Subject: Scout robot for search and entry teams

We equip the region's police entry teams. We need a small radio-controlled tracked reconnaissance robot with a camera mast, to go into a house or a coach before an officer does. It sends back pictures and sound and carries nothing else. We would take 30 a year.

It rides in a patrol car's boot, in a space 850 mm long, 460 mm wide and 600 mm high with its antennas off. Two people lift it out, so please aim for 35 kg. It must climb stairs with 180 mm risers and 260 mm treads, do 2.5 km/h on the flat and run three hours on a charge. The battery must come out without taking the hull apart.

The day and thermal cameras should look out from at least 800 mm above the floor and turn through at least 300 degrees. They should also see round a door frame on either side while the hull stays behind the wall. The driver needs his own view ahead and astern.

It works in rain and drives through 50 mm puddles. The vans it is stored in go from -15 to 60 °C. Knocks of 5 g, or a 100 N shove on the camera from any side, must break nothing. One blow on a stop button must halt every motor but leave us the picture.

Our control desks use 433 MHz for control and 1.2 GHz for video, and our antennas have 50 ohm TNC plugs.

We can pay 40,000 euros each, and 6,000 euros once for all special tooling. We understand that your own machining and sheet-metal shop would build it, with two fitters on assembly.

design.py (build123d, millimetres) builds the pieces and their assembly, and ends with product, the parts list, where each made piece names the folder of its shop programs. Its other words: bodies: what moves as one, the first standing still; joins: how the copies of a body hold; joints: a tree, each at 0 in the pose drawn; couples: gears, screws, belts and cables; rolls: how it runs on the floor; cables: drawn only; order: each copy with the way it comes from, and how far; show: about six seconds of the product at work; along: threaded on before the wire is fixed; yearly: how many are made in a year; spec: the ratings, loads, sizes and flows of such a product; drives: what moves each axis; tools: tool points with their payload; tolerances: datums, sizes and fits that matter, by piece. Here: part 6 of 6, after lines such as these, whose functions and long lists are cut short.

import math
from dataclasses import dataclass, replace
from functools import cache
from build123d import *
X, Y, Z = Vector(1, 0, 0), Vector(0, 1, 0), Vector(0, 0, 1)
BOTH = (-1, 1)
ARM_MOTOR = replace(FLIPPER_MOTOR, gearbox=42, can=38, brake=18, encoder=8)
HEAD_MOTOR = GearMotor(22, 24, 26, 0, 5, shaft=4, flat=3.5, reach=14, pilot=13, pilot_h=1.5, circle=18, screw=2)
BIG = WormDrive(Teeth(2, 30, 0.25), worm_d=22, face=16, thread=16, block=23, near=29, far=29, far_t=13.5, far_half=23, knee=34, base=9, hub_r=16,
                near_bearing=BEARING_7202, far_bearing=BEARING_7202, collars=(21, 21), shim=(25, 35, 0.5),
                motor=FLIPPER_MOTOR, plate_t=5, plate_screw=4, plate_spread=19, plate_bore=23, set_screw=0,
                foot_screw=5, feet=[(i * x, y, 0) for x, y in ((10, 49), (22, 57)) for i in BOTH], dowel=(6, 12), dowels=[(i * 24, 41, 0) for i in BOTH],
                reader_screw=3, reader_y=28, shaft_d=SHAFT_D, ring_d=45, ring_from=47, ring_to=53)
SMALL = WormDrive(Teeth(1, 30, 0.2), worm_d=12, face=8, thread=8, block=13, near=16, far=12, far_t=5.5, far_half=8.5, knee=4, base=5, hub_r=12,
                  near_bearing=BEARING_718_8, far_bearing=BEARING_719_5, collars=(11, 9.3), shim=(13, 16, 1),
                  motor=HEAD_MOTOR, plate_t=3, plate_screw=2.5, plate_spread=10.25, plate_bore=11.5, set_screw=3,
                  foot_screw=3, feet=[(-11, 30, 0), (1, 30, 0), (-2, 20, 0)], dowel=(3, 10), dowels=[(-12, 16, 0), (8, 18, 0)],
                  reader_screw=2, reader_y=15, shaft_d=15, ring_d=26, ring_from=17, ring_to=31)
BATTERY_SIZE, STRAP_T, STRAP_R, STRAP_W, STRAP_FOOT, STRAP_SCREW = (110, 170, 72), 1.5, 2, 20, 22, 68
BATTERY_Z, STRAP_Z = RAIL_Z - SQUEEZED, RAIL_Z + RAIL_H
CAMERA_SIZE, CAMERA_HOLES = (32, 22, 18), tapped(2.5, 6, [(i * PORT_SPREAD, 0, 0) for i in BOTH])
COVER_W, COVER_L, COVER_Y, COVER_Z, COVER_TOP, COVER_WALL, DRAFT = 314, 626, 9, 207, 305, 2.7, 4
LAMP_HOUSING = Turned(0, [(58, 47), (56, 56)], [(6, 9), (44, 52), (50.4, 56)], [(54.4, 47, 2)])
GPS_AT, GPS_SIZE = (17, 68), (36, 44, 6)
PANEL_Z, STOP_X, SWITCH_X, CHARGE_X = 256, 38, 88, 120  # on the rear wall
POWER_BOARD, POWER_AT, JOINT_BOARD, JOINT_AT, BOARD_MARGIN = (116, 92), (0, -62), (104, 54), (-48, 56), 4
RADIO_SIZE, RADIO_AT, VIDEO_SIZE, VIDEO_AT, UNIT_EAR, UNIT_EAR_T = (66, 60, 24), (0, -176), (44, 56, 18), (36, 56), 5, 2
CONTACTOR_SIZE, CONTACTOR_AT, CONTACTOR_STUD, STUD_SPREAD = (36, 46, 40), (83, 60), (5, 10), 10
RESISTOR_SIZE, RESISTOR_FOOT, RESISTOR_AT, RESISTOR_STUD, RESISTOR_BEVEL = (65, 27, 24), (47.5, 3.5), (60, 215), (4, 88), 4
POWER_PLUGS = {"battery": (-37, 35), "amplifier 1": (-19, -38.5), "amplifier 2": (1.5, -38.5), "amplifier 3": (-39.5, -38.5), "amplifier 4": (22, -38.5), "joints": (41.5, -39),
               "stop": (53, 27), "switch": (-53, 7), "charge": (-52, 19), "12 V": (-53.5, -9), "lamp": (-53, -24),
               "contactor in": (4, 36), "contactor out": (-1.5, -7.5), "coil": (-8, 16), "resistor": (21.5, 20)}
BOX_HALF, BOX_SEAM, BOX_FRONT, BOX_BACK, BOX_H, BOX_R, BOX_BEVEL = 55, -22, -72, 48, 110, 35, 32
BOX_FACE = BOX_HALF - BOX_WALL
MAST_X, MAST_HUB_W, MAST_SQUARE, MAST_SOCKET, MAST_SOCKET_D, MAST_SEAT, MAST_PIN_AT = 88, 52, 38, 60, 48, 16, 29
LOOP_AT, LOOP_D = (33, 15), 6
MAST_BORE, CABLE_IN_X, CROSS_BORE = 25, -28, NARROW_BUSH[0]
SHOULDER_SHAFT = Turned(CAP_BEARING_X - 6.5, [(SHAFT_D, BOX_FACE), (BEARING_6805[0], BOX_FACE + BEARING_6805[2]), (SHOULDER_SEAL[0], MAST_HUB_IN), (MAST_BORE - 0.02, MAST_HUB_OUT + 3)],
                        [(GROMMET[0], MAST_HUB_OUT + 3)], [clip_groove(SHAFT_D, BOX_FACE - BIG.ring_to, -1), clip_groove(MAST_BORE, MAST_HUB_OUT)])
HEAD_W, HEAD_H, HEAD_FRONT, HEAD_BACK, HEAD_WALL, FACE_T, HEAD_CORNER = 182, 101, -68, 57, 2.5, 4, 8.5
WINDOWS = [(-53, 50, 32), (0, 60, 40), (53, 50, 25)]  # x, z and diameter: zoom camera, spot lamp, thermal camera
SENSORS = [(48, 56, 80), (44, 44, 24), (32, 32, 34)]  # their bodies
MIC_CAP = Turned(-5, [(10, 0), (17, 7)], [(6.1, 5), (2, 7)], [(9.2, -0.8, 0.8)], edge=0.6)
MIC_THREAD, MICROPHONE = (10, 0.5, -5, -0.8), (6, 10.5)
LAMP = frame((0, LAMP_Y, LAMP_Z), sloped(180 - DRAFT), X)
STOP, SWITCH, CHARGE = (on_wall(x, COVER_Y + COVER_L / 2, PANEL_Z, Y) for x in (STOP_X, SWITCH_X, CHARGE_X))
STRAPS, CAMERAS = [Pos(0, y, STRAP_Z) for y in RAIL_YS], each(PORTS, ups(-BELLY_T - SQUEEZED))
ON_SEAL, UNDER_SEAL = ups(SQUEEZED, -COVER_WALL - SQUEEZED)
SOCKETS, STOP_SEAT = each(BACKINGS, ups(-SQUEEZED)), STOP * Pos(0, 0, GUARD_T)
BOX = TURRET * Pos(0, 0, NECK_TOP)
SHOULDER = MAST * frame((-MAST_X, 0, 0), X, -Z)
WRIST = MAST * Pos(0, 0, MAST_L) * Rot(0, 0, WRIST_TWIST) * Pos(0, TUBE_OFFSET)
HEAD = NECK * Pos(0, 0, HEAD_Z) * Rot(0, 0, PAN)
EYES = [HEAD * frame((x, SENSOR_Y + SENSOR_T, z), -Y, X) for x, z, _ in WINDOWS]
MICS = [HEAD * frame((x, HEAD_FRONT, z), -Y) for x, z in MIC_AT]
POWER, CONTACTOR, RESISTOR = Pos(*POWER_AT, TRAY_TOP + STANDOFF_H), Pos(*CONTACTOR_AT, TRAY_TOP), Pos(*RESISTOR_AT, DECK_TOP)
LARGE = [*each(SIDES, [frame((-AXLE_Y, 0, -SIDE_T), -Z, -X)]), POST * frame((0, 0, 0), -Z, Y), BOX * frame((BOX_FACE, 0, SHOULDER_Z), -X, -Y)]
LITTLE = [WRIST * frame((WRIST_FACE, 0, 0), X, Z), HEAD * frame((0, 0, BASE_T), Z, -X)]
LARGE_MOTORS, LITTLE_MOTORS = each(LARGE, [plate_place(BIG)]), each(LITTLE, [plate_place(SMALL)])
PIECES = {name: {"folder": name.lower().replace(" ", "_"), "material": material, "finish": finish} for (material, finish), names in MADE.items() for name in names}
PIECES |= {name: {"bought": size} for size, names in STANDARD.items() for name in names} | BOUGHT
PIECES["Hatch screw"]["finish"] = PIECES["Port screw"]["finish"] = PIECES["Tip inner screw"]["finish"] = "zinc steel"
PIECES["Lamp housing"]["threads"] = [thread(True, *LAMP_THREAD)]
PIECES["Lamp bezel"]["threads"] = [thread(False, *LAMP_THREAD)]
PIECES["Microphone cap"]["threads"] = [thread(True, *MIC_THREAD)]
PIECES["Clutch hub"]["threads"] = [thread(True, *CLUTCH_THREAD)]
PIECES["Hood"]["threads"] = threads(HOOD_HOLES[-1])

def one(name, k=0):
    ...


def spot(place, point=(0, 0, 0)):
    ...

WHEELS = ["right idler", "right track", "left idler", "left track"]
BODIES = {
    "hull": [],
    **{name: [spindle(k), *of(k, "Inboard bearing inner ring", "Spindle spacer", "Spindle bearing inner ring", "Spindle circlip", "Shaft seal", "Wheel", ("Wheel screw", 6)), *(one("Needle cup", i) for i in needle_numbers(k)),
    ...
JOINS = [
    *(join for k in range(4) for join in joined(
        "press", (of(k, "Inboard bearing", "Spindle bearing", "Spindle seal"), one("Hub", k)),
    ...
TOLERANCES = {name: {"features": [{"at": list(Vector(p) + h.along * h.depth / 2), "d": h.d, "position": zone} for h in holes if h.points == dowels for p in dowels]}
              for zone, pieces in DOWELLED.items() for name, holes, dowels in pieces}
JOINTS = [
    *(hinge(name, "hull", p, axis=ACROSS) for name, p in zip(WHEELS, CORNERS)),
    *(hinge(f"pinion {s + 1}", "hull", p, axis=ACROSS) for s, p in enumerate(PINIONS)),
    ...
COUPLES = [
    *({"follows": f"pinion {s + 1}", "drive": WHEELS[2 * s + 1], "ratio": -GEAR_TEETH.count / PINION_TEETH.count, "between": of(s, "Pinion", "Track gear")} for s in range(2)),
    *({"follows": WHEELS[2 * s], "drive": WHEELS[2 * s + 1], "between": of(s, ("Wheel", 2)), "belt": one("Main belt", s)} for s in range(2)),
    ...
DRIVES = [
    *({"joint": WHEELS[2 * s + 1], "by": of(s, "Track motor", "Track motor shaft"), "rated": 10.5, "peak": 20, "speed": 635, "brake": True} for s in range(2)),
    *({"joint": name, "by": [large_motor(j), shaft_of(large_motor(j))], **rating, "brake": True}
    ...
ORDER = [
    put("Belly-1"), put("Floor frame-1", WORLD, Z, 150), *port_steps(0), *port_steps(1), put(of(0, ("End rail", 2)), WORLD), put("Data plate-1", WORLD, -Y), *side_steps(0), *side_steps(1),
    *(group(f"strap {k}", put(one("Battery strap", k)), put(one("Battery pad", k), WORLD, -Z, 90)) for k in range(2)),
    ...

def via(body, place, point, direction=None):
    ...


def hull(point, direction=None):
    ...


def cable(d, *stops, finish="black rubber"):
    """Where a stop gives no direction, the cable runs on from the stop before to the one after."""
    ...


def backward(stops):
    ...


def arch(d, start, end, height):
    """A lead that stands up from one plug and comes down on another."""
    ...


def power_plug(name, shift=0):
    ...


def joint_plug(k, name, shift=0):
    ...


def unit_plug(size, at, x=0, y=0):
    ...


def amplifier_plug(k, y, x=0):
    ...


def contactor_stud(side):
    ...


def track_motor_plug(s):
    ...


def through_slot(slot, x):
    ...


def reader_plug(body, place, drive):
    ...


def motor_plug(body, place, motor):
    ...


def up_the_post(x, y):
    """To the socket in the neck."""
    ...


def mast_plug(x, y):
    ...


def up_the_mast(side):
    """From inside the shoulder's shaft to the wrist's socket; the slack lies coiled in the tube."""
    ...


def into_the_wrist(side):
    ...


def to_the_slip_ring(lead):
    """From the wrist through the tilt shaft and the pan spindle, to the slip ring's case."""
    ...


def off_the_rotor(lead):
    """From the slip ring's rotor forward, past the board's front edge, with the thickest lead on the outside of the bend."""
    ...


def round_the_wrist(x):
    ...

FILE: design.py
# Supply. Battery 25.6 V, 40 A, and 70 A for 10 s, with its own protection, through a 40 A fuse on the power board; the fuses are reached through the hatch. The rails:
#   drives 25.6 V, 29 A with every motor at its rating, and 52 A for seconds with all at their peaks: behind an 80 A contactor on 6 mm2 leads,
#     which closes once a resistor has charged the rail;
#     a 15 A fuse for each track and 7.5 A for each flipper pair, on leads of 4 x 1.5 mm2; 7.5 A for the joint boards, on 0.75 mm2; behind it 3 A for the mast cable's 0.25 mm2 and the mast's brakes;
#   switched 25.6 V, 1.3 A: behind a 3 A fuse and the main switch, for the converter and the nose lamp, which the radio controller switches by a transistor;
#   12 V, 1.7 of 2 A: from the converter, which limits it, for radio, video, cameras, spot lamp and relays;
#   3.3 V, 0.5 A: made from either rail on each joint board, for its controller, encoders and microphones.
# Braking charges the pack. When that is full or cold, or the contactor is open, a chopper holds the drive rail between 30 and 31 V, under the converter's 32:
#   its resistor takes 430 W for seconds, of 330 that the tracks can return, and 100 W on a long descent.
# A diode keeps the pack off the charging socket, whose contacts are dead without a charger, and blocks a reversed one.
# The stop button has two channels: one contact drops the charging relay, which also feeds the contactor's coil; the other the amplifiers' safe torque off inputs and the joint boards' relay.
#   Either stops every motor and lets the brakes close. The radio controller reads the drive rail, and won't drive again if that stayed live through a stop.
# Track motors (16 A peak), their brakes (0.3 A) and encoders: amplifiers 1 and 4, one hybrid cable each.
# Flipper motors (5.5 A peak) and their brakes (0.3 A): amplifiers 2 and 3, likewise; their shaft encoders come back on a cable of their own.
# Slew and shoulder motors, brakes (0.2 A) and encoders: joint board 1, limited to 2.3 A. Tilt and pan: joint board 2, in the head, limited to 0.9 A and ending the bus.
# Joint board 2 also works the zoom camera over a serial line, and amplifies the microphones for the video transmitter's sound channel.
# The radio controller is the CAN master; the bus runs in the supply cables. The mast cable takes both rails and CAN to the head; both video signals and the sound come down three screened cores.
# The slip ring's 24 ways of 1.5 A: drive rail 3 (1.8 A peak), 12 V 2 (0.7 A), ground 3, CAN 2, tilt motor 2 (0.9 A), tilt encoders 6, video and sound 6, each signal with its return.
#   Its fixed leads end in the plugs of wrist, tilt motor and reader, and its rotor's in those of joint board 2 and the zoom camera.
# The wrist's 17 contacts of 1.5 A share the currents likewise: drive rail 3, 12 V 2, ground 3, CAN 2, video and sound 6; one is spare.
#   The socket's leads are spliced to the mast cable's cores.
# Through the shafts the cables are loose cores in a sleeve. They are drawn in with their contacts crimped on, which then click into the plug housings,
# and are tied down before each plug; sleeves, ties and board plugs are left out
CABLES = [
    # The battery's leads lie in a loop, so that the pack comes out before it is unplugged
    *(cable(4.5, hull((4 * i - 20, 72, BATTERY_Z + BATTERY_SIZE[2]), Z), hull((4 * i - 20, 105, 138), Y), hull((4 * i - 20, 135, 155), Z), hull((4 * i - 20, 105, 170), -Y), hull((4 * i - 20, 25, 162), -Y),
            *backward([power_plug("battery", 3.6 * i), hull((4 * i - 28, -14, 226)), through_slot(1, 4 * i - 20)]), finish=finish)
      for i, finish in zip(BOTH, ("black rubber", "red rubber"))),
    *(arch(8, power_plug(f"amplifier {k + 1}"), amplifier_plug(k, -20 if k > 1 else 20), 46) for k in range(4)),
    cable(5, power_plug("contactor in"), hull((18, -8, 246)), hull((58, 40, 268)), contactor_stud(-1), finish="red rubber"),
    cable(5, power_plug("contactor out"), hull((22, -56, 262)), hull((80, 30, 272)), contactor_stud(1), finish="red rubber"),
    arch(3, power_plug("coil"), unit_plug(CONTACTOR_SIZE, CONTACTOR_AT, 0, -17), 45),
    *(cable(3, power_plug("resistor", 2.5 * i), hull((42 + 3 * i, -34, 240)), hull((108 + 2 * i, 25, 226)), hull((108 + 2 * i, 105, 206)),
            via("hull", RESISTOR, (54 * i, -30, 16)), via("hull", RESISTOR, (i * RESISTOR_STUD[1] / 2, 0, RESISTOR_SIZE[2] / 2), -i * X)) for i in BOTH),
    arch(6, power_plug("joints"), joint_plug(0, "in"), 62),
    arch(3, power_plug("12 V"), unit_plug(RADIO_SIZE, RADIO_AT, -20, 20), 28),
    arch(3, unit_plug(RADIO_SIZE, RADIO_AT, 20, 20), unit_plug(VIDEO_SIZE, VIDEO_AT, 12, -20), 50),
    # drives in the tub
    cable(6, amplifier_plug(0, 0), hull((-62, -146, 240)), through_slot(0, -40), hull((-15, -150, 150)), track_motor_plug(1)),
    cable(6, amplifier_plug(3, 0), hull((58, -14, 238)), through_slot(1, 34), hull((15, 70, 150)), track_motor_plug(0)),
    cable(4, amplifier_plug(1, 0), hull((72, -146, 236)), through_slot(0, 60), hull((70, -70, 168)), hull((79, -24, 147), -Z)),
    cable(4, amplifier_plug(2, 0), hull((-58, -14, 234)), through_slot(1, -38), hull((-58, 12, 168)), hull((-79, 24, 147), -Z)),
    cable(2.5, amplifier_plug(1, -20), hull((60, -160, 246)), through_slot(0, 45), hull((30, -165, 112)), hull((30, -208, 106)), reader_plug("hull", LARGE[0], BIG)),
    cable(2.5, amplifier_plug(2, 20), hull((-45, -4, 250)), through_slot(1, -8), hull((-4, 110, 135)), hull((-30, 175, 110)), hull((-30, 208, 106)), reader_plug("hull", LARGE[1], BIG)),
    # cover and cameras
    cable(3, power_plug("lamp"), hull((-25, -125, 236)), hull((-8, -195, 248)), via("hull", LAMP, (0, 0, -12), Z), via("hull", LAMP, (0, 0, LAMP_HOUSING.inner[0][1]), Z)),
    *(cable(3, power_plug(name), hull((-30, POWER_AT[1] + POWER_PLUGS[name][1] + 40, 262 + 5 * k)), hull((x - 15, 200, 262)), via("hull", place, (0, 0, depth), Z))
      for k, (name, x, place, depth) in enumerate((("stop", STOP_X, STOP_SEAT * ON_SEAL, -28), ("switch", SWITCH_X, SWITCH * ON_SEAL, -28), ("charge", CHARGE_X, CHARGE * UNDER_SEAL, -12)))),
    cable(3, unit_plug(RADIO_SIZE, RADIO_AT, -20, -10), hull((-70, -130, 255)), hull((-120, 120, 250)), via("hull", SOCKETS[0], (0, 0, -10), Z)),
    cable(2.5, unit_plug(RADIO_SIZE, RADIO_AT, 0, 20), hull((5, -110, 262)), hull((12, 30, 272)), hull((*GPS_AT, COVER_TOP), Z)),
    cable(3, unit_plug(VIDEO_SIZE, VIDEO_AT, -12, 20), hull((12, 82, 246)), via("hull", SOCKETS[1], (0, 0, -10), Z)),
    cable(2.5, unit_plug(VIDEO_SIZE, VIDEO_AT, 12, 0), hull((45, -40, 250)), hull((45, -205, 232)), hull((60, -245, 183), -Z), via("hull", CAMERAS[0], (0, 0, -CAMERA_SIZE[2]), Z)),
    cable(2.5, unit_plug(VIDEO_SIZE, VIDEO_AT, 12, 20), hull((55, 105, 222)), hull((30, 135, 183), -Z), hull((-35, 180, 172)), hull((-45, 240, 172)), via("hull", CAMERAS[1], (0, 0, -CAMERA_SIZE[2]), Z)),
    # slew and shoulder
    cable(3, joint_plug(0, "motor 1"), hull((-28, 80, 236)), motor_plug("hull", LARGE_MOTORS[2], ARM_MOTOR)),
    cable(2.5, joint_plug(0, "encoder 1"), hull((-48, 70, 222)), hull((-45, 200, 195)), hull((-43, 255, 192), Y), reader_plug("hull", LARGE[2], BIG)),
    cable(3, joint_plug(0, "motor 2"), hull((-40, 100, 220)), *up_the_post(2.6, 0)),
    cable(3, mast_plug(2.6, 0), via("turret", BOX, (-12, 10, 13)), via("turret", BOX, (-16, 26, 35)), via("turret", BOX, (-10, 32, 72)), via("turret", BOX, (-2, 49, 80), Y), via("turret", BOX, (-2, 146, 80), Y)),
    cable(2.5, joint_plug(0, "encoder 2"), hull((-55, 110, 216)), *up_the_post(0, -3)),
    cable(2.5, mast_plug(0, -3), via("turret", BOX, (-14, -10, 12)), via("turret", BOX, (-17, -32, 40)), via("turret", BOX, (-24, -14, 70)), reader_plug("turret", LARGE[3], BIG)),
    # mast
    cable(3.5, joint_plug(0, "out"), hull((-80, 110, 218)), *up_the_post(-2.6, 0)),
    cable(3.5, mast_plug(-2.6, 0), via("turret", BOX, (-16, 3, 13)), via("turret", BOX, (-32, 26, 26)), via("turret", BOX, (-36, 24, 66)),
          via("mast", SHOULDER, (-32, 0, CABLE_IN_X - 5)), via("mast", SHOULDER, (-9, 0, CABLE_IN_X), X), via("mast", SHOULDER, (1, 0, CABLE_IN_X + 14), Z),
          *up_the_mast(1.5)),
    cable(3.5, *into_the_wrist(1.5), round_the_wrist(24), *to_the_slip_ring("supply")),
    cable(2.5, *backward(to_the_slip_ring("tilt motor")), round_the_wrist(30), via("mast", WRIST, (20, -10, -30)), via("mast", WRIST, (8, -14, -50)), via("mast", WRIST, (7, -12.5, -76), -Z)),
    cable(2, *backward(to_the_slip_ring("tilt encoder")), via("mast", WRIST, (34, 12, 16)), via("mast", WRIST, (32, -10, 14)), reader_plug("mast", LITTLE[0], SMALL)),
    cable(2.5, unit_plug(VIDEO_SIZE, VIDEO_AT, -12, 0), hull((10, 90, 222)), *up_the_post(0, 3)),
    cable(2.5, mast_plug(0, 3), via("turret", BOX, (1, 16, 11)), via("turret", BOX, (14, 33, 13)), via("turret", BOX, (BOX_FACE, *LOOP_AT), X)),
    cable(LOOP_D, via("turret", BOX, (BOX_FACE, *LOOP_AT), X), via("turret", BOX, (BOX_HALF + 15, *LOOP_AT), X), via("turret", BOX, (122, 26, -22), X), via("mast", SHOULDER, (22, -14, 165)),
          via("mast", SHOULDER, (0, 0, 139), -Z), via("mast", SHOULDER, (0, 0, SHOULDER_SHAFT.end - 9), -Z), finish="#b4b6b8 rubber"),
    cable(2, via("mast", SHOULDER, (0, 0, SHOULDER_SHAFT.end - 9), -Z), via("mast", SHOULDER, (0, -2, MAST_X + 12), -Z), *up_the_mast(-2)[1:]),
    cable(2, *into_the_wrist(-2), round_the_wrist(27), *to_the_slip_ring("video")),
    # head
    cable(3.5, *off_the_rotor("supply"), via("head", HEAD, (-6, -20, 79), Z), via("head", HEAD, (-6, -7.5, 91.5), Y), via("head", HEAD, (-6, 5, 79), -Z), *backward([joint_plug(1, "in")])),
    cable(2.5, *off_the_rotor("tilt motor"), via("head", HEAD, (11, -21, 66)), via("head", HEAD, (32, -6, 79)), *backward([joint_plug(1, "motor 1")])),
    cable(2, *off_the_rotor("tilt encoder"), via("head", HEAD, (8, -11, 66)), via("head", HEAD, (18, -1, 73)), *backward([joint_plug(1, "encoder 1")])),
    cable(2, *off_the_rotor("video"), via("head", HEAD, (-14, -12, 64)), via("head", EYES[0], (SENSORS[0][0] / 2, 20, -40), -X)),
    cable(2.5, joint_plug(1, "motor 2"), via("head", HEAD, (56, 22, 80)), via("head", HEAD, (72, -7, 56), -Z), via("head", HEAD, (76, -2, 28)), via("head", LITTLE_MOTORS[1], (-10, 0, 3 - HEAD_MOTOR.length), X)),
    cable(2, joint_plug(1, "encoder 2"), via("head", HEAD, (30, 22, 80)), via("head", HEAD, (14, -10, 66)), reader_plug("head", LITTLE[1], SMALL)),
    cable(2.5, joint_plug(1, "camera"), via("head", HEAD, (20, 38, 84)), via("head", EYES[0], (SENSORS[0][0] / 2, 22, -66), -X)),
    cable(1.5, joint_plug(1, "sound"), via("head", HEAD, (25, -6, 84)), via("head", EYES[0], (SENSORS[0][0] / 2, 24, -44), -X)),
    cable(2, joint_plug(1, "out"), via("head", HEAD, (-4, 20, 86)), via("head", HEAD, (0, -12, 76)), via("head", EYES[1], (0, 12, -SENSORS[1][2]), Z)),
    cable(2, joint_plug(1, "out", 3), via("head", HEAD, (25, 25, 86)), via("head", HEAD, (56, 0, 62)), via("head", EYES[2], (0, 6, -SENSORS[2][2]), Z)),
    cable(1.5, via("head", EYES[2], (-8, 10, -SENSORS[2][2]), -Z), via("head", HEAD, (20, -14, 84)), via("head", EYES[0], (SENSORS[0][0] / 2, 24, -34), -X)),
    *(cable(1.5, joint_plug(1, f"microphone {k + 1}"), via("head", HEAD, (24 + 30 * i, 10 * i, 88)), via("head", HEAD, (72 * i, -35, 89)),
            via("head", MICS[k], (0, 0, MIC_CAP.inner[0][1] - MICROPHONE[1]), Z)) for k, i in enumerate(BOTH)),
]

product = {
    "name": "Tracked reconnaissance robot with camera mast",
    "yearly": 30,
    "pieces": PIECES,
    "bodies": BODIES,
    "joins": JOINS,
    "tolerances": TOLERANCES,
    "joints": JOINTS,
    "couples": COUPLES,
    "drives": DRIVES,
    "tools": [{"on": "Hood-1", "at": spot(HEAD, (0, HEAD_FRONT, WINDOWS[1][1])), "payload_kg": 0}],
    "rolls": {"along": [0, -1, 0], "wheels": [[WHEELS[k], one("Wheel", k)] for k in (1, 3)]},
    "cables": CABLES,
    "order": ORDER,
    "show": [
        {"move": {"roll": 300, "front flippers": 40, "rear flippers": 35}, "seconds": 1.5},
        {"light": True, "seconds": 0.4},
        {"move": {"shoulder": -35, "tilt": 42, "slew": 50, "pan": 110}, "seconds": 1.4},
        {"move": {"slew": -50, "pan": -90, "tilt": 60, "front flippers": -25}, "seconds": 1.4},
        {"move": {"slew": 0, "shoulder": 0, "tilt": 0, "pan": 0, "front flippers": 0, "rear flippers": 0}, "seconds": 1.3},
    ],
    "spec": {"grams": 35000, "volts": 25.6, "watts": 70, "run_hours": 3},
}
